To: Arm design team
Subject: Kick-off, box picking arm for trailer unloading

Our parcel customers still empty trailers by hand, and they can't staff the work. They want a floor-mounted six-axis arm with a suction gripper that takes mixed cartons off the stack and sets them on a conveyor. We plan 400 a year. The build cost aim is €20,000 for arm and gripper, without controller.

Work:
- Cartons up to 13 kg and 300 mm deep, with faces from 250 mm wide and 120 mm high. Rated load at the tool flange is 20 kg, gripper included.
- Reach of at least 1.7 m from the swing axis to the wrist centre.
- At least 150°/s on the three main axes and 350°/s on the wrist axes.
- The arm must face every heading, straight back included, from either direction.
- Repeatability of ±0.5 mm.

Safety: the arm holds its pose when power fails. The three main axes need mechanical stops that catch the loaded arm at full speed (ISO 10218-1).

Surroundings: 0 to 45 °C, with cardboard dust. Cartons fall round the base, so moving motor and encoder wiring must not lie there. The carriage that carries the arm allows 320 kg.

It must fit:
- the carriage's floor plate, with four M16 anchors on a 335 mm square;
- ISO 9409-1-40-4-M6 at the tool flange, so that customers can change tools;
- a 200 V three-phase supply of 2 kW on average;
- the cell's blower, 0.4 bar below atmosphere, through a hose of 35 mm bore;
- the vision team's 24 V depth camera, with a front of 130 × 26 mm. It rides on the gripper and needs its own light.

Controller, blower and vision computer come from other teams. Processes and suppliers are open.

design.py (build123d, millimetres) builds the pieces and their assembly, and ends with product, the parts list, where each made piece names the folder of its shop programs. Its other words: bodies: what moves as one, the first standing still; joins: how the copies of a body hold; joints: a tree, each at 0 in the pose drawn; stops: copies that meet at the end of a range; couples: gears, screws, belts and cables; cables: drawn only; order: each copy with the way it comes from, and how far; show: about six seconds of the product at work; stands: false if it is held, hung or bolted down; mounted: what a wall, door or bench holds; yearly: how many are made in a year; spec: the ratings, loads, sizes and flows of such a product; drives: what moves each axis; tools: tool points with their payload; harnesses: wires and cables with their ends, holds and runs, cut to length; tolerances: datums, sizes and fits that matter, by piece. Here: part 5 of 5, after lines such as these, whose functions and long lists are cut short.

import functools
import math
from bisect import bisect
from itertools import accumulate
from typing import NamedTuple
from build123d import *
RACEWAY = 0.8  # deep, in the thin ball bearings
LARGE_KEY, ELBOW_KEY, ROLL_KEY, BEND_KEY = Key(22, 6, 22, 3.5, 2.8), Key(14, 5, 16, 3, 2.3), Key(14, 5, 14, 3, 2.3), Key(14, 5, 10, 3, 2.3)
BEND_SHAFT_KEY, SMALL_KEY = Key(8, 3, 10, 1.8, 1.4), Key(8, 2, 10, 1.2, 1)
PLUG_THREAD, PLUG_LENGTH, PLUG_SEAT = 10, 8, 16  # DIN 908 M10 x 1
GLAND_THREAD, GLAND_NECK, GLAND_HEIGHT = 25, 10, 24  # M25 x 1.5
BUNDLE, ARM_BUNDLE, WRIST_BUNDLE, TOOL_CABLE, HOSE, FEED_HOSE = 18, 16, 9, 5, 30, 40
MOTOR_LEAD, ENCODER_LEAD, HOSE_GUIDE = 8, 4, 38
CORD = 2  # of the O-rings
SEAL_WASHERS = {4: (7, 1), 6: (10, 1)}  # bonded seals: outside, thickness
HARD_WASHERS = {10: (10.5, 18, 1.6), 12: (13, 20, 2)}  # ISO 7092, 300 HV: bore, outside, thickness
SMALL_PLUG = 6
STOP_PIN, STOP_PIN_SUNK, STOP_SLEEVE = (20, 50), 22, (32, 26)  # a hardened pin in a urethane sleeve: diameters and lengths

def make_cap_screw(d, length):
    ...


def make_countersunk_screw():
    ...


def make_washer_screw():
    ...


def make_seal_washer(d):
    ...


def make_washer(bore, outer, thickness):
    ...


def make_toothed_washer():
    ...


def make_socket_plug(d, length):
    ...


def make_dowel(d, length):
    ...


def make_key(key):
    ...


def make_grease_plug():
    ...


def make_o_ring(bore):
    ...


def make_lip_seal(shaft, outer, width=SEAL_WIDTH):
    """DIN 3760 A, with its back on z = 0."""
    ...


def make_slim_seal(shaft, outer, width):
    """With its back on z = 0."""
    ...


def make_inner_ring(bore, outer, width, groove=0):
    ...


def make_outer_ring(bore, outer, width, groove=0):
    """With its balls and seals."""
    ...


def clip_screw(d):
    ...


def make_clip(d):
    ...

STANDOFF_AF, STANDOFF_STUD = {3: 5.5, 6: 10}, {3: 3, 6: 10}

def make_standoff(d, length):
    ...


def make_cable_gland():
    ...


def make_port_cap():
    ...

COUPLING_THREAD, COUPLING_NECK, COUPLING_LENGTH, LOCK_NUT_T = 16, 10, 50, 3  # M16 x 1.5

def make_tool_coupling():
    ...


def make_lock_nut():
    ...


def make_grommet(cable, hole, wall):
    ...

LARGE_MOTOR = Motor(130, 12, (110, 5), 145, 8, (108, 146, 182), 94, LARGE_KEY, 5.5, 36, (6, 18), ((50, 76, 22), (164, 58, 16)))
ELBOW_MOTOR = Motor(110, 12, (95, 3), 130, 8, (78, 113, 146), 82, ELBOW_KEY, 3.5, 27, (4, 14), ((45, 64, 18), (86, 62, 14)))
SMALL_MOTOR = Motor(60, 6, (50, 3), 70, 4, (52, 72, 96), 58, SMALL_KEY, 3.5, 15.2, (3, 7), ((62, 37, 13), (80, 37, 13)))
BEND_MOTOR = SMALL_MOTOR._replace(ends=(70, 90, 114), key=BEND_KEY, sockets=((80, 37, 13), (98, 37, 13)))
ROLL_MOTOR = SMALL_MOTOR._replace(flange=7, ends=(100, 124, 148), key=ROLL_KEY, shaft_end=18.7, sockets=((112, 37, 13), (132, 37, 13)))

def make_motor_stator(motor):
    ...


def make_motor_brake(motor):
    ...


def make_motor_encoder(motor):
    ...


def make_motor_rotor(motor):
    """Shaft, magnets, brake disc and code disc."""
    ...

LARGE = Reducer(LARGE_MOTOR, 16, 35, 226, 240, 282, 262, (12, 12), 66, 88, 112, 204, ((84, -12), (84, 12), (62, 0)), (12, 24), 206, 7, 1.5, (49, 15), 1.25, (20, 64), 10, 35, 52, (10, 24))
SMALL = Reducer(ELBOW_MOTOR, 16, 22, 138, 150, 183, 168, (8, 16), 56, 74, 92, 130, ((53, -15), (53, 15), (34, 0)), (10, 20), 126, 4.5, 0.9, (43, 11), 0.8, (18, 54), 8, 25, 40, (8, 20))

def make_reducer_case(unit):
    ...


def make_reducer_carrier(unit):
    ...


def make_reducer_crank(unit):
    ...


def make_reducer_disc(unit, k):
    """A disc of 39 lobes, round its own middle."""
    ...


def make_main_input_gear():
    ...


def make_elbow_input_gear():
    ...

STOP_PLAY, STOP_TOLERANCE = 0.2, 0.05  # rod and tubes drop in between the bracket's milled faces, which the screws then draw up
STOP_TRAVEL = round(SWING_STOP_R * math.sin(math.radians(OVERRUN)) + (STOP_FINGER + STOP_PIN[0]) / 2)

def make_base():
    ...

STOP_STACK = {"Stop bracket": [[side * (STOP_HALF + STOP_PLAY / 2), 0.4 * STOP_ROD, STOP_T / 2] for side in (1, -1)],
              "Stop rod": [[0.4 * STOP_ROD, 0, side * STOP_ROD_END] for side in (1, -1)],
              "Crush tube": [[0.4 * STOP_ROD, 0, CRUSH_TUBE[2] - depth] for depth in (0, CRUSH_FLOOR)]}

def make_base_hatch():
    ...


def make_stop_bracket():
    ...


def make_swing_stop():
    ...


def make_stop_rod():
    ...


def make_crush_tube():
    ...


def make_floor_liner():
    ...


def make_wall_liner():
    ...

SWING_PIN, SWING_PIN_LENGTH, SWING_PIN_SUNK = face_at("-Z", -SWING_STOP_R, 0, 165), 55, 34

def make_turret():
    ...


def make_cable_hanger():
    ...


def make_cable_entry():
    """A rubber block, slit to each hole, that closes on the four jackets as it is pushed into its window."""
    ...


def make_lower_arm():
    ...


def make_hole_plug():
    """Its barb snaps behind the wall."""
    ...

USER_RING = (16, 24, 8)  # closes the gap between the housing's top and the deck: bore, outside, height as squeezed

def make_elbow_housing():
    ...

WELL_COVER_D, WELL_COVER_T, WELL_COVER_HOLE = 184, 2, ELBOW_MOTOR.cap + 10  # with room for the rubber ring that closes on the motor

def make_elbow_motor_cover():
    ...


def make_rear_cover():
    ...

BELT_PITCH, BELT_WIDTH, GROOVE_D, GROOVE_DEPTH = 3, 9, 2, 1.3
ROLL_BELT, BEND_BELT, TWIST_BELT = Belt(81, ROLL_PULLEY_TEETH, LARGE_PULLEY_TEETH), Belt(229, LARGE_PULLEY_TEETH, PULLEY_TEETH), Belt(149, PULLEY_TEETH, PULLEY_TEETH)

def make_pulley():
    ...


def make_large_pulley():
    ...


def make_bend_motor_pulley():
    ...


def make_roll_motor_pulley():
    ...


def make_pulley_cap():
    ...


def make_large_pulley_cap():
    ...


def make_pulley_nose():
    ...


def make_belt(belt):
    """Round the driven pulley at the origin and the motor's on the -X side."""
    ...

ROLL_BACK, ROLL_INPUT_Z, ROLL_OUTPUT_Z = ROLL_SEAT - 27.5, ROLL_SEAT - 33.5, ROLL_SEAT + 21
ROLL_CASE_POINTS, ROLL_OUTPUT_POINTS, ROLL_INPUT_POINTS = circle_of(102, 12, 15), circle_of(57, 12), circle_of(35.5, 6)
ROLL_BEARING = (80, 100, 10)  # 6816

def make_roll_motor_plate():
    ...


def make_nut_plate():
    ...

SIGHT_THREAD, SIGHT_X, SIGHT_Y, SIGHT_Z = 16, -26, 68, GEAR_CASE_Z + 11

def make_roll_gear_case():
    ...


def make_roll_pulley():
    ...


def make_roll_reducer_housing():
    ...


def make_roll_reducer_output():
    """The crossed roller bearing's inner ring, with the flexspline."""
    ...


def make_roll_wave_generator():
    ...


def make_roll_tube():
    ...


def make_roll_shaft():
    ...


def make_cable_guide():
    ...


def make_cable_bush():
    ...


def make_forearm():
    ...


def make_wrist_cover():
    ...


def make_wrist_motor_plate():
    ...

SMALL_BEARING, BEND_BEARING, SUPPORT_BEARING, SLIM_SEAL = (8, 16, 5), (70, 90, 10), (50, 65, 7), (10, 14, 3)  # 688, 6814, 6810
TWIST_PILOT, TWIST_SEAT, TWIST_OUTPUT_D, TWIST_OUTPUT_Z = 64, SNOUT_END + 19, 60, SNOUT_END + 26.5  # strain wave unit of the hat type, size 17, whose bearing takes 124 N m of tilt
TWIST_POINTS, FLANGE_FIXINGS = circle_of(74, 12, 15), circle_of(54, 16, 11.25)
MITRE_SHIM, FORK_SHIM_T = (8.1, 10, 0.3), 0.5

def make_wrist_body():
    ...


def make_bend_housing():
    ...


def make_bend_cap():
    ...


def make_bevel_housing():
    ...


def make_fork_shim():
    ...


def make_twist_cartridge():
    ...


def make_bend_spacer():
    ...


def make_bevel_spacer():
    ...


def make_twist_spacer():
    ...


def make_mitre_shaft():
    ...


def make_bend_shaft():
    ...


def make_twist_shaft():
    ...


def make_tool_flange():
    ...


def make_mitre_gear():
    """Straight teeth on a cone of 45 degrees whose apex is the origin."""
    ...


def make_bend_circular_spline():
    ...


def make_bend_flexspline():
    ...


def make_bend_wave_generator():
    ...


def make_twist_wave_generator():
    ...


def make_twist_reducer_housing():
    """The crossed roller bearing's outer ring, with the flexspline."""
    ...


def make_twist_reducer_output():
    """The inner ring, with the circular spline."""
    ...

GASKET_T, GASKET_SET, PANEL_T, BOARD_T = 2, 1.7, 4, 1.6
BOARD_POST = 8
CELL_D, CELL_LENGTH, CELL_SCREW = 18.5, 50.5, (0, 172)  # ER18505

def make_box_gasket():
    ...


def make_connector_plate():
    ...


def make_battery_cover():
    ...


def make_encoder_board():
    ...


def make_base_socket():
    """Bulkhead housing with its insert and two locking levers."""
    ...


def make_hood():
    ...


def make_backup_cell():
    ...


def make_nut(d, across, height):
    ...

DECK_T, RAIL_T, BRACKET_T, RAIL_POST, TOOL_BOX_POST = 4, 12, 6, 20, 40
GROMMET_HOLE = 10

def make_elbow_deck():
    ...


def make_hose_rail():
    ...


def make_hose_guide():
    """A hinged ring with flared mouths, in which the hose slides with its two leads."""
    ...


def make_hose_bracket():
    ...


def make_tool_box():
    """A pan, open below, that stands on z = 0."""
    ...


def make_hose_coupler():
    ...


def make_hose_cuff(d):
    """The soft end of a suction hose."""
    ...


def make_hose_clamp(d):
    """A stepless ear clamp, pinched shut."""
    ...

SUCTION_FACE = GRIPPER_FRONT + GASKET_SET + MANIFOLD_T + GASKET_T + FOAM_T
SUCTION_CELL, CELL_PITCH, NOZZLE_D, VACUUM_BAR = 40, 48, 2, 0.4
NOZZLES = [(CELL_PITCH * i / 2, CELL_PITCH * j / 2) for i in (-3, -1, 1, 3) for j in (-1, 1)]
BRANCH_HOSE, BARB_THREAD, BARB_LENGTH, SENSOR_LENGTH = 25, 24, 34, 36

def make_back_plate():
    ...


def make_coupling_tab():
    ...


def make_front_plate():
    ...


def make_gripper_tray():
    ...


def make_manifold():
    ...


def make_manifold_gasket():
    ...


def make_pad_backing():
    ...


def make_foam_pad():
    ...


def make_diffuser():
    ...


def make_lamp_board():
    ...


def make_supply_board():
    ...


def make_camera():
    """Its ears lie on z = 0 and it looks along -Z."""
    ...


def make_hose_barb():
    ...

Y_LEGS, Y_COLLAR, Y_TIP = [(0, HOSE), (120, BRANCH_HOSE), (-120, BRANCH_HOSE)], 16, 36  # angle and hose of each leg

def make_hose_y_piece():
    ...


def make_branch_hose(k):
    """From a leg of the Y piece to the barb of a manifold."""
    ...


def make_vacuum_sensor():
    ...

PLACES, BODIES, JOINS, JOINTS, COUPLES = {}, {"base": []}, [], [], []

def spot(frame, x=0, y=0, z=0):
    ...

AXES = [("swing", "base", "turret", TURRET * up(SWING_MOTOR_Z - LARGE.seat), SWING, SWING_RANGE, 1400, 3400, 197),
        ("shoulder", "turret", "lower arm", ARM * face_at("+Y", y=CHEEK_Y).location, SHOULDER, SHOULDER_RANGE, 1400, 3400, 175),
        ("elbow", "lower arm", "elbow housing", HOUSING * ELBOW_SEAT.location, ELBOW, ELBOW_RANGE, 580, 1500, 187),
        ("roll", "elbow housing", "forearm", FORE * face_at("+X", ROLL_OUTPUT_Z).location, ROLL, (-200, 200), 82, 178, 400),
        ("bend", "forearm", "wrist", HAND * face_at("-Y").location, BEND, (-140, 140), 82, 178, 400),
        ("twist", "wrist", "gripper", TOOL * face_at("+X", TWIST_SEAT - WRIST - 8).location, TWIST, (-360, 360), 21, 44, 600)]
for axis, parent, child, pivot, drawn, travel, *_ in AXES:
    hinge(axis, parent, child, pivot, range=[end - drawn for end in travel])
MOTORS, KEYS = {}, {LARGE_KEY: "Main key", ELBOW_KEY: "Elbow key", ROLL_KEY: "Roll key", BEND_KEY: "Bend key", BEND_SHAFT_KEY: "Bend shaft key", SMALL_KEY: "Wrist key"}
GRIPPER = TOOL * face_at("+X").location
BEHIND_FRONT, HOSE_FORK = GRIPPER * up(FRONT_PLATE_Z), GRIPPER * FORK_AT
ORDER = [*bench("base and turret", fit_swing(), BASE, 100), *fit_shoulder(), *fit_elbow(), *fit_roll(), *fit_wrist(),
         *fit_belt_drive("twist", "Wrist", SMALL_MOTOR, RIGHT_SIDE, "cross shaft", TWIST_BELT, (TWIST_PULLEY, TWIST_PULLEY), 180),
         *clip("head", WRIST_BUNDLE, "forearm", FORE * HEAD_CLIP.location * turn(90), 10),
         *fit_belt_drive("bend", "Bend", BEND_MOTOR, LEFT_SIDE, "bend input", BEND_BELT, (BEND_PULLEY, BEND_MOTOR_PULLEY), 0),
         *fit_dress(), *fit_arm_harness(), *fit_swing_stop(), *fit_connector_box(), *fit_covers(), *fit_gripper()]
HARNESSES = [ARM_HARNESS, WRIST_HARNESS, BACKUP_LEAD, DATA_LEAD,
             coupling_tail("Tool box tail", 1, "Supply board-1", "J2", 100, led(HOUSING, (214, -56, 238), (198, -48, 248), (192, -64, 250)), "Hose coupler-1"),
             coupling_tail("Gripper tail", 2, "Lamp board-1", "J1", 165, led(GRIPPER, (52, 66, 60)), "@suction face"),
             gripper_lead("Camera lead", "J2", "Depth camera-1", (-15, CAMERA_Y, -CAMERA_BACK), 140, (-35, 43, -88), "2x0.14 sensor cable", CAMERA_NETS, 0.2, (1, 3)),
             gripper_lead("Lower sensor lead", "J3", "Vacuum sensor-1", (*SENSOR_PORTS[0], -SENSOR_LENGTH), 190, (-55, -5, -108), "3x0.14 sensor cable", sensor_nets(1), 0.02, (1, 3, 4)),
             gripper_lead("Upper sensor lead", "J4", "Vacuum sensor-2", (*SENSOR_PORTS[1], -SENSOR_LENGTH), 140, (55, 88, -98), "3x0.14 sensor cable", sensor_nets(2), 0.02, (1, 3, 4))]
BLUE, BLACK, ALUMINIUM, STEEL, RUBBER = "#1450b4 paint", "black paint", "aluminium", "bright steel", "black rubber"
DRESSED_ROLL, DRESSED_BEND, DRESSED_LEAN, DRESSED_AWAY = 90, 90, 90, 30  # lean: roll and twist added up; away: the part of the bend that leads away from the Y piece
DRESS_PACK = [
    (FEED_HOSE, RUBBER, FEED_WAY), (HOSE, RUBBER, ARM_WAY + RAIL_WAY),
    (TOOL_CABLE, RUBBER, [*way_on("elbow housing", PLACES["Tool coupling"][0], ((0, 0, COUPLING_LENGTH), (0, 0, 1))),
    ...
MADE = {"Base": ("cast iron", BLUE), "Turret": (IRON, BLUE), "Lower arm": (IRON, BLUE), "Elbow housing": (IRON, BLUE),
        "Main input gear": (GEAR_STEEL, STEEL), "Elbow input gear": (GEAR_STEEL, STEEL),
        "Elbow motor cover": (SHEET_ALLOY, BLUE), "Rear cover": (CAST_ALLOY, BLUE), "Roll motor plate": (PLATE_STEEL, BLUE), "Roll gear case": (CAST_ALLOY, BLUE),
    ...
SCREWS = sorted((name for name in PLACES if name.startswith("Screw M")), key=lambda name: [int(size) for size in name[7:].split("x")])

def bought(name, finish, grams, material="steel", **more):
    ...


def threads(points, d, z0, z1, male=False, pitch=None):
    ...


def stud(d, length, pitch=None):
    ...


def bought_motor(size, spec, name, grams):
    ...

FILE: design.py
def bought_reducer(size, unit, name, grams):
    d, depth = unit.thread
    return {f"{size} reducer case": bought(name, BLUE, 0.32 * grams), f"{size} reducer crank": bought(name, STEEL, 0.025 * grams),
            f"{size} reducer carrier": bought(name, "blackened steel", 0.425 * grams, threads=threads(unit.carrier_holes(), d, -unit.output, depth - unit.output)),
            **{f"{size} reducer disc {letter}": bought(name, STEEL, 0.09 * grams) for letter in "AB"}}


def bought_bearing(code, sizes, grams):
    name = "sealed ball bearing {}-2RS C3, {} x {} x {}".format(code, *sizes)
    return {f"Bearing {code} inner ring": bought(name, STEEL, 0.35 * grams), f"Bearing {code} outer ring": bought(name, STEEL, 0.65 * grams)}


def bought_standoff(d, length):
    return bought(f"male-female hexagon standoff M{d} x {length}", "zinc steel", round(0.0055 * STANDOFF_AF[d] ** 2 * length), threads=stud(d, STANDOFF_STUD[d]) + threads([(0, 0)], d, length, length - 2 * d))


ROLL_UNIT, BEND_SET = "strain wave reducer, sealed high-torque hollow shaft unit 25, 80 to 1, 82 N m", "strain wave reducer, high-torque cup component set 25, 80 to 1, 82 N m"
TWIST_UNIT = "strain wave reducer, high-torque hat type simple unit 17 with output bearing, 50 to 1, 21 N m"
BASE_CONNECTOR = "heavy-duty connector set 16 B: bulkhead socket, hood and 40-pin crimp inserts, 500 V 16 A"
PIECES = {
    **{name: {"folder": name.lower().replace(" ", "_"), "material": material, "finish": finish} for name, (material, finish) in MADE.items()},
    **bought_motor("Main", LARGE_MOTOR, "AC servomotor 200 V 2 kW, 12.7 N m, 4500 rpm at most, short robot shaft, with 24 V brake and absolute encoder", 11000),
    **bought_motor("Elbow", ELBOW_MOTOR, "AC servomotor 200 V 1.8 kW, 6 N m, 4500 rpm at most, short robot shaft, with 24 V brake and absolute encoder", 6500),
    **bought_motor("Roll", ROLL_MOTOR, "AC servomotor 200 V 600 W, 1.91 N m, 6000 rpm at most, short robot shaft, with 24 V brake and absolute encoder", 2200),
    **bought_motor("Bend", BEND_MOTOR, "AC servomotor 200 V 400 W, 1.27 N m, 6000 rpm at most, short robot shaft, with 24 V brake and absolute encoder", 1700),
    **bought_motor("Wrist", SMALL_MOTOR, "AC servomotor 200 V 200 W, 0.64 N m, 6000 rpm at most, short robot shaft, with 24 V brake and absolute encoder", 1400),
    **bought_reducer("Main", LARGE, "cycloidal reducer with main bearings, size 160, 129 to 1, 1568 N m", 26000),
    **bought_reducer("Elbow", SMALL, "cycloidal reducer with main bearings, size 60, 121 to 1, 600 N m", 8900),
    "Roll reducer housing": bought(ROLL_UNIT, STEEL, 1050),
    "Roll reducer output": bought(ROLL_UNIT, STEEL, 560, threads=threads(ROLL_OUTPUT_POINTS, 4, ROLL_OUTPUT_Z, ROLL_OUTPUT_Z - 10)),
    "Roll wave generator": bought(ROLL_UNIT, STEEL, 280, threads=threads(ROLL_INPUT_POINTS, 3, ROLL_INPUT_Z, ROLL_INPUT_Z + 4.5)),
    "Bend circular spline": bought(BEND_SET, STEEL, 185), "Bend flexspline": bought(BEND_SET, STEEL, 70), "Bend wave generator": bought(BEND_SET, STEEL, 165),
    "Twist reducer housing": bought(TWIST_UNIT, BLUE, 290), "Twist wave generator": bought(TWIST_UNIT, STEEL, 70),
    "Twist reducer output": bought(TWIST_UNIT, STEEL, 190, threads=threads(FLANGE_FIXINGS, 3, TWIST_OUTPUT_Z, TWIST_OUTPUT_Z - 6)),
    "Mitre gear": bought("mitre bevel gear, module 1.25, 20 teeth, hardened, bore 8 with keyway", STEEL, 20),
    **{f"{axis} belt": bought(f"timing belt HTD {BELT_PITCH * belt.teeth}-3M-{BELT_WIDTH}", RUBBER, round(0.07 * belt.teeth), "rubber") for axis, belt in (("Roll", ROLL_BELT), ("Bend", BEND_BELT), ("Twist", TWIST_BELT))},
    "Mitre shim": bought("shim washer 8 x 10 x 0.3", STEEL, 0.06), "Wrist shaft seal": bought("rotary shaft seal 10 x 14 x 3, type G, nbr", RUBBER, 0.5, "rubber"),
    "Bearing 688 inner ring": {"bought": "BEARING 688"}, "Bearing 688 outer ring": {"bought": "BEARING 688"},
    **bought_bearing(6810, SUPPORT_BEARING, 52), **bought_bearing(6814, BEND_BEARING, 135), **bought_bearing(6816, ROLL_BEARING, 150),
    "Main shaft seal": bought("rotary shaft seal 35 x 52 x 7, type A, nbr", RUBBER, 18, "rubber"), "Elbow shaft seal": bought("rotary shaft seal 25 x 40 x 7, type A, nbr", RUBBER, 12, "rubber"),
    "Roll shaft seal": bought("rotary shaft seal 80 x 100 x 10, type A, nbr", RUBBER, 55, "rubber"),
    **{f"{size} case O-ring": {"bought": f"ORING {unit.pilot + 2}x{CORD}"} for size, unit in (("Main", LARGE), ("Elbow", SMALL))},
    **{f"{size} carrier O-ring": {"bought": f"ORING {unit.output_d - 9}x{CORD}"} for size, unit in (("Main", LARGE), ("Elbow", SMALL))},
    **{name: bought(f"parallel key DIN6885 A {key.width} x {key.width} x {key.length}, steel C45", STEEL, round(0.0075 * key.width ** 2 * key.length, 1)) for key, name in KEYS.items()},
    **{name: {"bought": name.replace("Screw", "ISO4762"), "finish": "blackened steel"} for name in SCREWS},
    "Countersunk screw": {"bought": "ISO10642 M3x8"}, "Washer screw": bought("socket screw M3 x 6 with captive washer 12", "blackened steel", 1.5, threads=stud(3, 5)),
    "Nut M6": {"bought": "ISO4032 M6"}, **{name: {"bought": name.replace("Dowel", "ISO2338")} for name in PLACES if name.startswith("Dowel")},
    **{f"Hard washer M{d}": bought(f"hardened washer ISO 7092 300 HV, {bore} x {outer} x {thickness}", "blackened steel", round(0.0038 * outer ** 2 * thickness, 1)) for d, (bore, outer, thickness) in HARD_WASHERS.items()},
    "Earth screw": {"bought": "ISO4762 M6x12", "finish": "zinc steel"}, "Toothed washer": bought("toothed lock washer DIN 6798 A 6.4", "zinc steel", 0.4),
    "Stop pin": bought("hardened dowel pin ISO 8734 20 x 50", STEEL, 122), "Stop sleeve": bought("urethane rubber buffer sleeve 90 Shore A, 20 x 32 x 26", RUBBER, 15, "rubber"),
    "Swing pin": bought(f"hardened dowel pin ISO 8734 20 x {SWING_PIN_LENGTH}", STEEL, 134),
    "Sight plug": bought("socket screw plug M16x1.5 x 10, parallel thread, coated with sealant", BLUE, 12, threads=stud(SIGHT_THREAD, 10, 1.5)),
    "Drain plug": bought("taper screw plug DIN 906 M10x1", "zinc steel", 4, threads=stud(PLUG_THREAD, PLUG_LENGTH, 1)),
    "Wrist grease plug": bought("socket screw plug M6 x 6, coated with sealant", "blackened steel", 1, threads=stud(SMALL_PLUG, SMALL_PLUG)),
    "Port cap": bought("blanking screw plug M25x1.5", "black plastic", 8, "PA6", threads=stud(GLAND_THREAD, GLAND_NECK, 1.5)),
    **{f"Standoff M{d}x{length}": bought_standoff(d, length) for d, length in ((3, BOARD_POST), (6, RAIL_POST), (6, TOOL_BOX_POST))},
    **{f"Seal washer M{d}": bought(f"bonded seal washer for M{d}, outside {outer}, {thickness} thick", "zinc steel", round(0.003 * outer ** 2 * thickness, 1)) for d, (outer, thickness) in SEAL_WASHERS.items()},
    "Grease plug": bought("screw plug DIN 908 M10x1 with captive seal", "zinc steel", 7, threads=stud(PLUG_THREAD, PLUG_LENGTH, 1)),
    "Hole plug": bought("snap-in hole plug 22 mm", BLUE, 3, "LDPE"),
    **{f"P-clip {d}": bought(f"P-clip {d} mm, rubber-lined steel, M{clip_screw(d)}", "blackened steel", round(0.8 * d)) for d in (ENCODER_LEAD, MOTOR_LEAD, WRIST_BUNDLE, ARM_BUNDLE, BUNDLE, HOSE, FEED_HOSE)},
    "Hose guide": bought(f"sliding hose guide {HOSE_GUIDE} mm, polyamide-lined steel, M6", "black plastic", 32),
    "Cable entry": bought("split rubber cable entry grommet 48 x 40, for two leads of 8 and two of 4", RUBBER, 35, "rubber"),
    "Cable gland": bought("split cable gland M25x1.5 for 11 to 17 mm", "black plastic", 16, "PA6", threads=stud(GLAND_THREAD, GLAND_NECK, 1.5)),
    "Cable bush": bought("split cable bush 21 x 9", RUBBER, 6, "rubber"),
    "Deck grommet": bought("rubber grommet 5 x 10 x 4", RUBBER, 1, "rubber"),
    "Deck ring": bought("soft rubber ring 16 x 24 x 8.5", RUBBER, 3, "rubber"),
    "Motor ring": bought("grooved rubber sealing ring for a motor of 82, in a hole of 92 in 2 mm sheet", RUBBER, 12, "rubber"),
    "Tool coupling": bought("M12 8-pin panel connector with cord plug, mounting thread M16x1.5", "black plastic", 30, "brass", threads=stud(COUPLING_THREAD, COUPLING_NECK, 1.5)),
    "Data coupling": bought("M12 D-coded screened panel connector with moulded lead and cord plug, mounting thread M16x1.5", "black plastic", 30, "brass", threads=stud(COUPLING_THREAD, COUPLING_NECK, 1.5)),
    "Lock nut": bought("gland lock nut M16x1.5", "brass", 3, "brass", threads=threads([(0, 0)], COUPLING_THREAD, 0, LOCK_NUT_T, pitch=1.5)),
    "Base socket": bought(BASE_CONNECTOR, "grey paint", 230, ALUMINIUM), "Connector hood": bought(BASE_CONNECTOR, BLACK, 260, ALUMINIUM),
    "Cell clip": bought("P-clip 18 to 19 mm, rubber-lined steel, M6", "blackened steel", 15),
    "Backup cell": bought("primary backup battery ER18505 3.6 V with leads", "white plastic", 30),
    "Depth camera": bought("depth camera 24 V 5 W, Ethernet", "black plastic", 190, ALUMINIUM),
    "Vacuum sensor": bought("vacuum sensor 24 V 0.5 W, -1 to 0 bar, M10x1, M8 socket", "stainless steel", 35, "stainless steel", threads=stud(PLUG_THREAD, PLUG_LENGTH, 1)),
    "Hose Y piece": bought("hose Y fitting 25 x 19 x 19", "black plastic", 22, "PP"),
    **{f"{side} branch hose": bought("rubber suction hose 19 x 25, cut to length", RUBBER, grams, "rubber") for side, grams in (("Lower", 110), ("Upper", 63))},
    **{f"Hose cuff {d}": bought(f"rubber end cuff for suction hose {d - 5} x {d}", RUBBER, round(0.18 * d), "rubber") for d in (HOSE, FEED_HOSE)},
    **{f"Hose clamp {d}": bought(f"stepless ear hose clamp {d} mm", "blackened steel", round(0.14 * d)) for d in (BRANCH_HOSE, HOSE, FEED_HOSE)},
    "Hose barb": bought("hose barb fitting M24x1.5, hose 19 mm, straight, aluminium", ALUMINIUM, 24, ALUMINIUM, threads=stud(BARB_THREAD, 9, 1.5)),
}


def copies(piece, shape):
    return [frame * shape for frame in PLACES[piece]]


def cap_screws(d, length):
    return copies(f"Screw M{d}x{length}", make_cap_screw(d, length))


def pose(*angles):
    """A move to angles that are counted from the upright pose."""
    roll, bend, twist = angles[3:]
    assert abs(roll) <= DRESSED_ROLL and abs(bend) <= DRESSED_BEND and abs(roll + twist) <= DRESSED_LEAN and -bend * math.cos(math.radians(twist)) <= DRESSED_AWAY, "the hose can't follow"
    return {axis[0]: angle - axis[4] for axis, angle in zip(AXES, angles)}


if __name__ == "__main__":
    assembly = Compound(children=[
        *copies("Base", make_base()),  # Base
        *copies("Turret", make_turret()),  # Turret
        *copies("Lower arm", make_lower_arm()),  # Lower arm
        *copies("Elbow housing", make_elbow_housing()),  # Elbow housing
        *copies("Main input gear", make_main_input_gear()),  # Main input gear
        *copies("Elbow input gear", make_elbow_input_gear()),  # Elbow input gear
        *copies("Elbow motor cover", make_elbow_motor_cover()),  # Elbow motor cover
        *copies("Rear cover", make_rear_cover()),  # Rear cover
        *copies("Roll motor plate", make_roll_motor_plate()),  # Roll motor plate
        *copies("Roll gear case", make_roll_gear_case()),  # Roll gear case
        *copies("Roll pulley", make_roll_pulley()),  # Roll pulley
        *copies("Large pulley", make_large_pulley()),  # Large pulley
        *copies("Roll tube", make_roll_tube()),  # Roll tube
        *copies("Roll shaft", make_roll_shaft()),  # Roll shaft
        *copies("Cable guide", make_cable_guide()),  # Cable guide
        *copies("Forearm", make_forearm()),  # Forearm
        *copies("Wrist cover", make_wrist_cover()),  # Wrist cover
        *copies("Wrist motor plate", make_wrist_motor_plate()),  # Wrist motor plate
        *copies("Wrist body", make_wrist_body()),  # Wrist body
        *copies("Bend housing", make_bend_housing()),  # Bend housing
        *copies("Bend cap", make_bend_cap()),  # Bend cap
        *copies("Bevel housing", make_bevel_housing()),  # Bevel housing
        *copies("Twist cartridge", make_twist_cartridge()),  # Twist cartridge
        *copies("Bevel spacer", make_bevel_spacer()),  # Bevel spacer
        *copies("Twist spacer", make_twist_spacer()),  # Twist spacer
        *copies("Mitre shaft", make_mitre_shaft()),  # Mitre shaft
        *copies("Bend shaft", make_bend_shaft()),  # Bend shaft
        *copies("Pulley", make_pulley()),  # Pulley
        *copies("Pulley cap", make_pulley_cap()),  # Pulley cap

        *copies("Tool flange", make_tool_flange()),  # Tool flange
        *copies("Box gasket", make_box_gasket()),  # Box gasket
        *copies("Connector plate", make_connector_plate()),  # Connector plate
        *copies("Battery cover", make_battery_cover()),  # Battery cover
        *copies("Encoder board", make_encoder_board()),  # Encoder board
        *copies("Supply board", make_supply_board()),  # Supply board
        *copies("Lamp board", make_lamp_board()),  # Lamp board
        *copies("Elbow deck", make_elbow_deck()),  # Elbow deck
        *copies("Tool box", make_tool_box()),  # Tool box
        *copies("Hose rail", make_hose_rail()),  # Hose rail
        *copies("Hose bracket", make_hose_bracket()),  # Hose bracket
        *copies("Hose coupler", make_hose_coupler()),  # Hose coupler
        *copies("Back plate", make_back_plate()),  # Back plate
        *copies("Front plate", make_front_plate()),  # Front plate
        *copies("Gripper tray", make_gripper_tray()),  # Gripper tray
        *copies("Manifold", make_manifold()),  # Manifold
        *copies("Manifold gasket", make_manifold_gasket()),  # Manifold gasket
        *copies("Pad backing", make_pad_backing()),  # Pad backing
        *copies("Foam pad", make_foam_pad()),  # Foam pad
        *copies("Diffuser", make_diffuser()),  # Diffuser
        *copies("Coupling tab", make_coupling_tab()),  # Coupling tab
        *copies("Large pulley cap", make_large_pulley_cap()),  # Large pulley cap
        *copies("Bend spacer", make_bend_spacer()),  # Bend spacer
        *copies("Twist shaft", make_twist_shaft()),  # Twist shaft
        *copies("Fork shim", make_fork_shim()),  # Fork shim
        *copies("Base hatch", make_base_hatch()),  # Base hatch
        *copies("Swing stop", make_swing_stop()),  # Swing stop
        *copies("Cable hanger", make_cable_hanger()),  # Cable hanger
        *copies("Stop bracket", make_stop_bracket()),  # Stop bracket
        *copies("Stop rod", make_stop_rod()),  # Stop rod
        *copies("Crush tube", make_crush_tube()),  # Crush tube
        *copies("Floor liner", make_floor_liner()),  # Floor liner
        *copies("Wall liner", make_wall_liner()),  # Wall liner
        *copies("Roll motor pulley", make_roll_motor_pulley()),  # Roll motor pulley
        *copies("Pulley nose", make_pulley_nose()),  # Pulley nose
        *copies("Bend motor pulley", make_bend_motor_pulley()),  # Bend motor pulley
        *copies("Nut plate", make_nut_plate()),  # Nut plate
        *copies("Main motor stator", make_motor_stator(LARGE_MOTOR)),  # Main motor stator
        *copies("Main motor brake", make_motor_brake(LARGE_MOTOR)),  # Main motor brake
        *copies("Main motor encoder", make_motor_encoder(LARGE_MOTOR)),  # Main motor encoder
        *copies("Main motor rotor", make_motor_rotor(LARGE_MOTOR)),  # Main motor rotor
        *copies("Elbow motor stator", make_motor_stator(ELBOW_MOTOR)),  # Elbow motor stator
        *copies("Elbow motor brake", make_motor_brake(ELBOW_MOTOR)),  # Elbow motor brake
        *copies("Elbow motor encoder", make_motor_encoder(ELBOW_MOTOR)),  # Elbow motor encoder
        *copies("Elbow motor rotor", make_motor_rotor(ELBOW_MOTOR)),  # Elbow motor rotor
        *copies("Roll motor stator", make_motor_stator(ROLL_MOTOR)),  # Roll motor stator
        *copies("Roll motor brake", make_motor_brake(ROLL_MOTOR)),  # Roll motor brake
        *copies("Roll motor encoder", make_motor_encoder(ROLL_MOTOR)),  # Roll motor encoder
        *copies("Roll motor rotor", make_motor_rotor(ROLL_MOTOR)),  # Roll motor rotor
        *copies("Bend motor stator", make_motor_stator(BEND_MOTOR)),  # Bend motor stator
        *copies("Bend motor brake", make_motor_brake(BEND_MOTOR)),  # Bend motor brake
        *copies("Bend motor encoder", make_motor_encoder(BEND_MOTOR)),  # Bend motor encoder
        *copies("Bend motor rotor", make_motor_rotor(BEND_MOTOR)),  # Bend motor rotor
        *copies("Wrist motor stator", make_motor_stator(SMALL_MOTOR)),  # Wrist motor stator
        *copies("Wrist motor brake", make_motor_brake(SMALL_MOTOR)),  # Wrist motor brake
        *copies("Wrist motor encoder", make_motor_encoder(SMALL_MOTOR)),  # Wrist motor encoder
        *copies("Wrist motor rotor", make_motor_rotor(SMALL_MOTOR)),  # Wrist motor rotor
        *copies("Main reducer case", make_reducer_case(LARGE)),  # Main reducer case
        *copies("Main reducer crank", make_reducer_crank(LARGE)),  # Main reducer crank
        *copies("Main reducer carrier", make_reducer_carrier(LARGE)),  # Main reducer carrier
        *copies("Main reducer disc A", make_reducer_disc(LARGE, 0)),  # Main reducer disc A
        *copies("Main reducer disc B", make_reducer_disc(LARGE, 1)),  # Main reducer disc B
        *copies("Elbow reducer case", make_reducer_case(SMALL)),  # Elbow reducer case
        *copies("Elbow reducer crank", make_reducer_crank(SMALL)),  # Elbow reducer crank
        *copies("Elbow reducer carrier", make_reducer_carrier(SMALL)),  # Elbow reducer carrier
        *copies("Elbow reducer disc A", make_reducer_disc(SMALL, 0)),  # Elbow reducer disc A
        *copies("Elbow reducer disc B", make_reducer_disc(SMALL, 1)),  # Elbow reducer disc B
        *copies("Roll reducer housing", make_roll_reducer_housing()),  # Roll reducer housing
        *copies("Roll reducer output", make_roll_reducer_output()),  # Roll reducer output
        *copies("Roll wave generator", make_roll_wave_generator()),  # Roll wave generator
        *copies("Bend circular spline", make_bend_circular_spline()),  # Bend circular spline
        *copies("Bend flexspline", make_bend_flexspline()),  # Bend flexspline
        *copies("Bend wave generator", make_bend_wave_generator()),  # Bend wave generator
        *copies("Twist reducer housing", make_twist_reducer_housing()),  # Twist reducer housing
        *copies("Twist wave generator", make_twist_wave_generator()),  # Twist wave generator
        *copies("Twist reducer output", make_twist_reducer_output()),  # Twist reducer output
        *copies("Mitre gear", make_mitre_gear()),  # Mitre gear
        *copies("Roll belt", make_belt(ROLL_BELT)),  # Roll belt
        *copies("Bend belt", make_belt(BEND_BELT)),  # Bend belt
        *copies("Twist belt", make_belt(TWIST_BELT)),  # Twist belt
        *copies("Bearing 688 inner ring", make_inner_ring(*SMALL_BEARING)),  # Bearing 688 inner ring
        *copies("Bearing 688 outer ring", make_outer_ring(*SMALL_BEARING)),  # Bearing 688 outer ring
        *copies("Bearing 6810 inner ring", make_inner_ring(*SUPPORT_BEARING, RACEWAY)),  # Bearing 6810 inner ring
        *copies("Bearing 6810 outer ring", make_outer_ring(*SUPPORT_BEARING, RACEWAY)),  # Bearing 6810 outer ring
        *copies("Bearing 6814 inner ring", make_inner_ring(*BEND_BEARING, RACEWAY)),  # Bearing 6814 inner ring
        *copies("Bearing 6814 outer ring", make_outer_ring(*BEND_BEARING, RACEWAY)),  # Bearing 6814 outer ring
        *copies("Bearing 6816 inner ring", make_inner_ring(*ROLL_BEARING, RACEWAY)),  # Bearing 6816 inner ring
        *copies("Bearing 6816 outer ring", make_outer_ring(*ROLL_BEARING, RACEWAY)),  # Bearing 6816 outer ring
        *copies("Main shaft seal", make_lip_seal(LARGE.hub, LARGE.seal)),  # Main shaft seal
        *copies("Elbow shaft seal", make_lip_seal(SMALL.hub, SMALL.seal)),  # Elbow shaft seal
        *copies("Roll shaft seal", make_lip_seal(*ROLL_BEARING)),  # Roll shaft seal
        *copies("Main case O-ring", make_o_ring(LARGE.pilot + 2)),  # Main case O-ring
        *copies("Elbow case O-ring", make_o_ring(SMALL.pilot + 2)),  # Elbow case O-ring
        *copies("Main carrier O-ring", make_o_ring(LARGE.output_d - 9)),  # Main carrier O-ring
        *copies("Elbow carrier O-ring", make_o_ring(SMALL.output_d - 9)),  # Elbow carrier O-ring
        *copies("Main key", make_key(LARGE_MOTOR.key)),  # Main key
        *copies("Elbow key", make_key(ELBOW_MOTOR.key)),  # Elbow key
        *copies("Roll key", make_key(ROLL_KEY)),  # Roll key
        *copies("Bend key", make_key(BEND_KEY)),  # Bend key
        *copies("Bend shaft key", make_key(BEND_SHAFT_KEY)),  # Bend shaft key
        *copies("Wrist key", make_key(SMALL_MOTOR.key)),  # Wrist key
        *cap_screws(3, 6),  # Screw M3x6
        *cap_screws(3, 8),  # Screw M3x8
        *cap_screws(3, 12),  # Screw M3x12
        *cap_screws(3, 16),  # Screw M3x16
        *cap_screws(3, 25),  # Screw M3x25
        *cap_screws(4, 8),  # Screw M4x8
        *cap_screws(4, 10),  # Screw M4x10
        *cap_screws(4, 12),  # Screw M4x12
        *cap_screws(4, 14),  # Screw M4x14
        *cap_screws(4, 16),  # Screw M4x16
        *cap_screws(4, 20),  # Screw M4x20
        *cap_screws(4, 70),  # Screw M4x70
        *cap_screws(5, 55),  # Screw M5x55
        *cap_screws(6, 8),  # Screw M6x8
        *cap_screws(6, 12),  # Screw M6x12
        *cap_screws(6, 14),  # Screw M6x14
        *cap_screws(6, 16),  # Screw M6x16
        *cap_screws(6, 20),  # Screw M6x20
        *cap_screws(6, 25),  # Screw M6x25
        *cap_screws(6, 30),  # Screw M6x30
        *cap_screws(6, 80),  # Screw M6x80
        *cap_screws(8, 20),  # Screw M8x20
        *cap_screws(8, 30),  # Screw M8x30
        *cap_screws(10, 35),  # Screw M10x35
        *cap_screws(10, 40),  # Screw M10x40
        *cap_screws(12, 40),  # Screw M12x40
        *cap_screws(16, 45),  # Screw M16x45
        *copies("Countersunk screw", make_countersunk_screw()),  # Countersunk screw
        *copies("Washer screw", make_washer_screw()),  # Washer screw
        *copies("Nut M6", make_nut(6, 10, 5.2)),  # Nut M6
        *copies("Dowel 3x12", make_dowel(3, 12)),  # Dowel 3x12
        *copies("Dowel 5x20", make_dowel(5, 20)),  # Dowel 5x20
        *copies("Dowel 6x12", make_dowel(6, 12)),  # Dowel 6x12
        *copies("Dowel 8x20", make_dowel(8, 20)),  # Dowel 8x20
        *copies("Dowel 10x24", make_dowel(10, 24)),  # Dowel 10x24
        *copies("Standoff M3x8", make_standoff(3, 8)),  # Standoff M3x8
        *copies("Standoff M6x20", make_standoff(6, 20)),  # Standoff M6x20
        *copies("Standoff M6x40", make_standoff(6, 40)),  # Standoff M6x40
        *copies("Seal washer M4", make_seal_washer(4)),  # Seal washer M4
        *copies("Seal washer M6", make_seal_washer(6)),  # Seal washer M6
        *copies("Hard washer M10", make_washer(*HARD_WASHERS[10])),  # Hard washer M10
        *copies("Hard washer M12", make_washer(*HARD_WASHERS[12])),  # Hard washer M12
        *copies("Mitre shim", make_washer(*MITRE_SHIM)),  # Mitre shim
        *copies("Wrist shaft seal", make_slim_seal(*SLIM_SEAL)),  # Wrist shaft seal
        *copies("Earth screw", make_cap_screw(6, 12)),  # Earth screw
        *copies("Toothed washer", make_toothed_washer()),  # Toothed washer
        *copies("Sight plug", make_socket_plug(SIGHT_THREAD, 10)),  # Sight plug
        *copies("Swing pin", make_dowel(STOP_PIN[0], SWING_PIN_LENGTH)),  # Swing pin
        *copies("Port cap", make_port_cap()),  # Port cap
        *copies("Stop pin", make_dowel(*STOP_PIN)),  # Stop pin
        *copies("Stop sleeve", make_washer(STOP_PIN[0] - 0.4, *STOP_SLEEVE)),  # Stop sleeve
        *copies("Drain plug", make_socket_plug(PLUG_THREAD, PLUG_LENGTH)),  # Drain plug
        *copies("Wrist grease plug", make_socket_plug(SMALL_PLUG, SMALL_PLUG)),  # Wrist grease plug
        *copies("Grease plug", make_grease_plug()),  # Grease plug
        *copies("Hole plug", make_hole_plug()),  # Hole plug
        *copies("P-clip 4", make_clip(4)),  # P-clip 4
        *copies("P-clip 8", make_clip(8)),  # P-clip 8
        *copies("P-clip 9", make_clip(9)),  # P-clip 9
        *copies("P-clip 16", make_clip(16)),  # P-clip 16
        *copies("P-clip 18", make_clip(18)),  # P-clip 18
        *copies("P-clip 30", make_clip(30)),  # P-clip 30
        *copies("P-clip 40", make_clip(40)),  # P-clip 40
        *copies("Hose guide", make_hose_guide()),  # Hose guide
        *copies("Cable entry", make_cable_entry()),  # Cable entry
        *copies("Cable gland", make_cable_gland()),  # Cable gland
        *copies("Cable bush", make_cable_bush()),  # Cable bush
        *copies("Deck grommet", make_grommet(TOOL_CABLE, GROMMET_HOLE, DECK_T)),  # Deck grommet
        *copies("Deck ring", make_washer(*USER_RING)),  # Deck ring
        *copies("Motor ring", make_grommet(ELBOW_MOTOR.cap - 0.4, WELL_COVER_HOLE, WELL_COVER_T)),  # Motor ring
        *copies("Tool coupling", make_tool_coupling()),  # Tool coupling
        *copies("Data coupling", make_tool_coupling()),  # Data coupling
        *copies("Lock nut", make_lock_nut()),  # Lock nut
        *copies("Base socket", make_base_socket()),  # Base socket
        *copies("Connector hood", make_hood()),  # Connector hood
        *copies("Cell clip", make_clip(CELL_D)),  # Cell clip
        *copies("Backup cell", make_backup_cell()),  # Backup cell
        *copies("Depth camera", make_camera()),  # Depth camera
        *copies("Vacuum sensor", make_vacuum_sensor()),  # Vacuum sensor
        *copies("Hose Y piece", make_hose_y_piece()),  # Hose Y piece
        *copies("Lower branch hose", make_branch_hose(0)),  # Lower branch hose
        *copies("Upper branch hose", make_branch_hose(1)),  # Upper branch hose
        *copies("Hose cuff 30", make_hose_cuff(30)),  # Hose cuff 30
        *copies("Hose cuff 40", make_hose_cuff(40)),  # Hose cuff 40
        *copies("Hose clamp 25", make_hose_clamp(25)),  # Hose clamp 25
        *copies("Hose clamp 30", make_hose_clamp(30)),  # Hose clamp 30
        *copies("Hose clamp 40", make_hose_clamp(40)),  # Hose clamp 40
        *copies("Hose barb", make_hose_barb()),  # Hose barb
    ])

product = {
    "name": "Six-axis box picking arm",
    "yearly": 400,
    "pieces": PIECES,
    "bodies": BODIES,
    "joins": JOINS,
    "joints": JOINTS,
    "couples": COUPLES,
    "stops": [{"joint": "swing stop", "at": at, "between": ["Swing stop-1", f"Crush tube-{k}"]} for k, at in enumerate((STOP_TRAVEL, -STOP_TRAVEL), 1)],
    "drives": [{"joint": axis, "by": MOTORS[axis][2][::3], "rated": rated, "peak": peak, "speed": speed, "brake": True, **({"with": "bend"} if axis == "twist" else {})} for axis, *_, rated, peak, speed in AXES],
    "tools": [{"on": "Foam pad-1", "at": spot(GRIPPER, z=SUCTION_FACE), "payload_kg": 20}],
    # Rails, all from the controller's cabinet, which is left out:
    #   200 V three-phase from six servo amplifiers, by the power socket and the arm harness to each motor: swing and shoulder 14 A (peak 36), elbow 8.5 A (peak 24),
    #   roll 4.2 A (peak 10), and on by the wrist harness to bend 2.5 A (peak 7) and twist 1.6 A (peak 5)
    #   24 V, 0.5 A each, from six brake outputs by the same plugs
    #   5 V, 0.6 A, and six serial inputs, by the signal socket, the encoder board and one screened cable to each encoder, each screen on a pin of its own; 3.6 V from the backup cell by the same board
    #   24 V, 0.4 A, two vacuum inputs and the lamp output, by the signal socket, the supply board (fuse 1 A), the tool lead and the lamp board
    #   the camera's Ethernet, from the vision computer by the data cable along the hose
    #   protective earth, by the power socket's earth contact and one crimped star to the base casting and to each motor's frame
    # The stop buttons on cabinet and pendant open the amplifiers' contactors and the brake outputs, so that all six brakes close.
    "harnesses": HARNESSES,
    "cables": [{"d": d, "finish": finish, "through": way} for d, finish, way in DRESS_PACK],
    "order": ORDER,
    "show": [{"light": True, "seconds": 0.5}, {"move": pose(15, -25, -20, 0, -5, 0), "seconds": 1.2}, {"move": pose(15, 25, 25, 0, 0, 0), "seconds": 1},
             {"move": pose(15, -30, -22, 0, -8, 0), "seconds": 1}, {"move": pose(-160, 35, 5, 59, 48, -48), "seconds": 2}],
    "stands": False,
    "mounted": ["Base-1"],
    "tolerances": {piece: {"datums": [datum], "features": [{"at": face, "place": STOP_TOLERANCE}]} for piece, (datum, face) in STOP_STACK.items()},
    "spec": {"grams": 275000, "volts": 200, "watts": 2000, "mates": [["Tool flange-1", "PCD 40"], ["Base-1", "holes 335"]],
             "flows": [{"of": "air", "bar": VACUUM_BAR, "in": spot(pad_at, *NOZZLES[0], -GASKET_T - 1), "out": spot(HOSE_FORK, z=Y_TIP - 2), "bore": NOZZLE_D - 0.5}  # below the air's pressure
                       for pad_at in PLACES["Foam pad"]]},
}
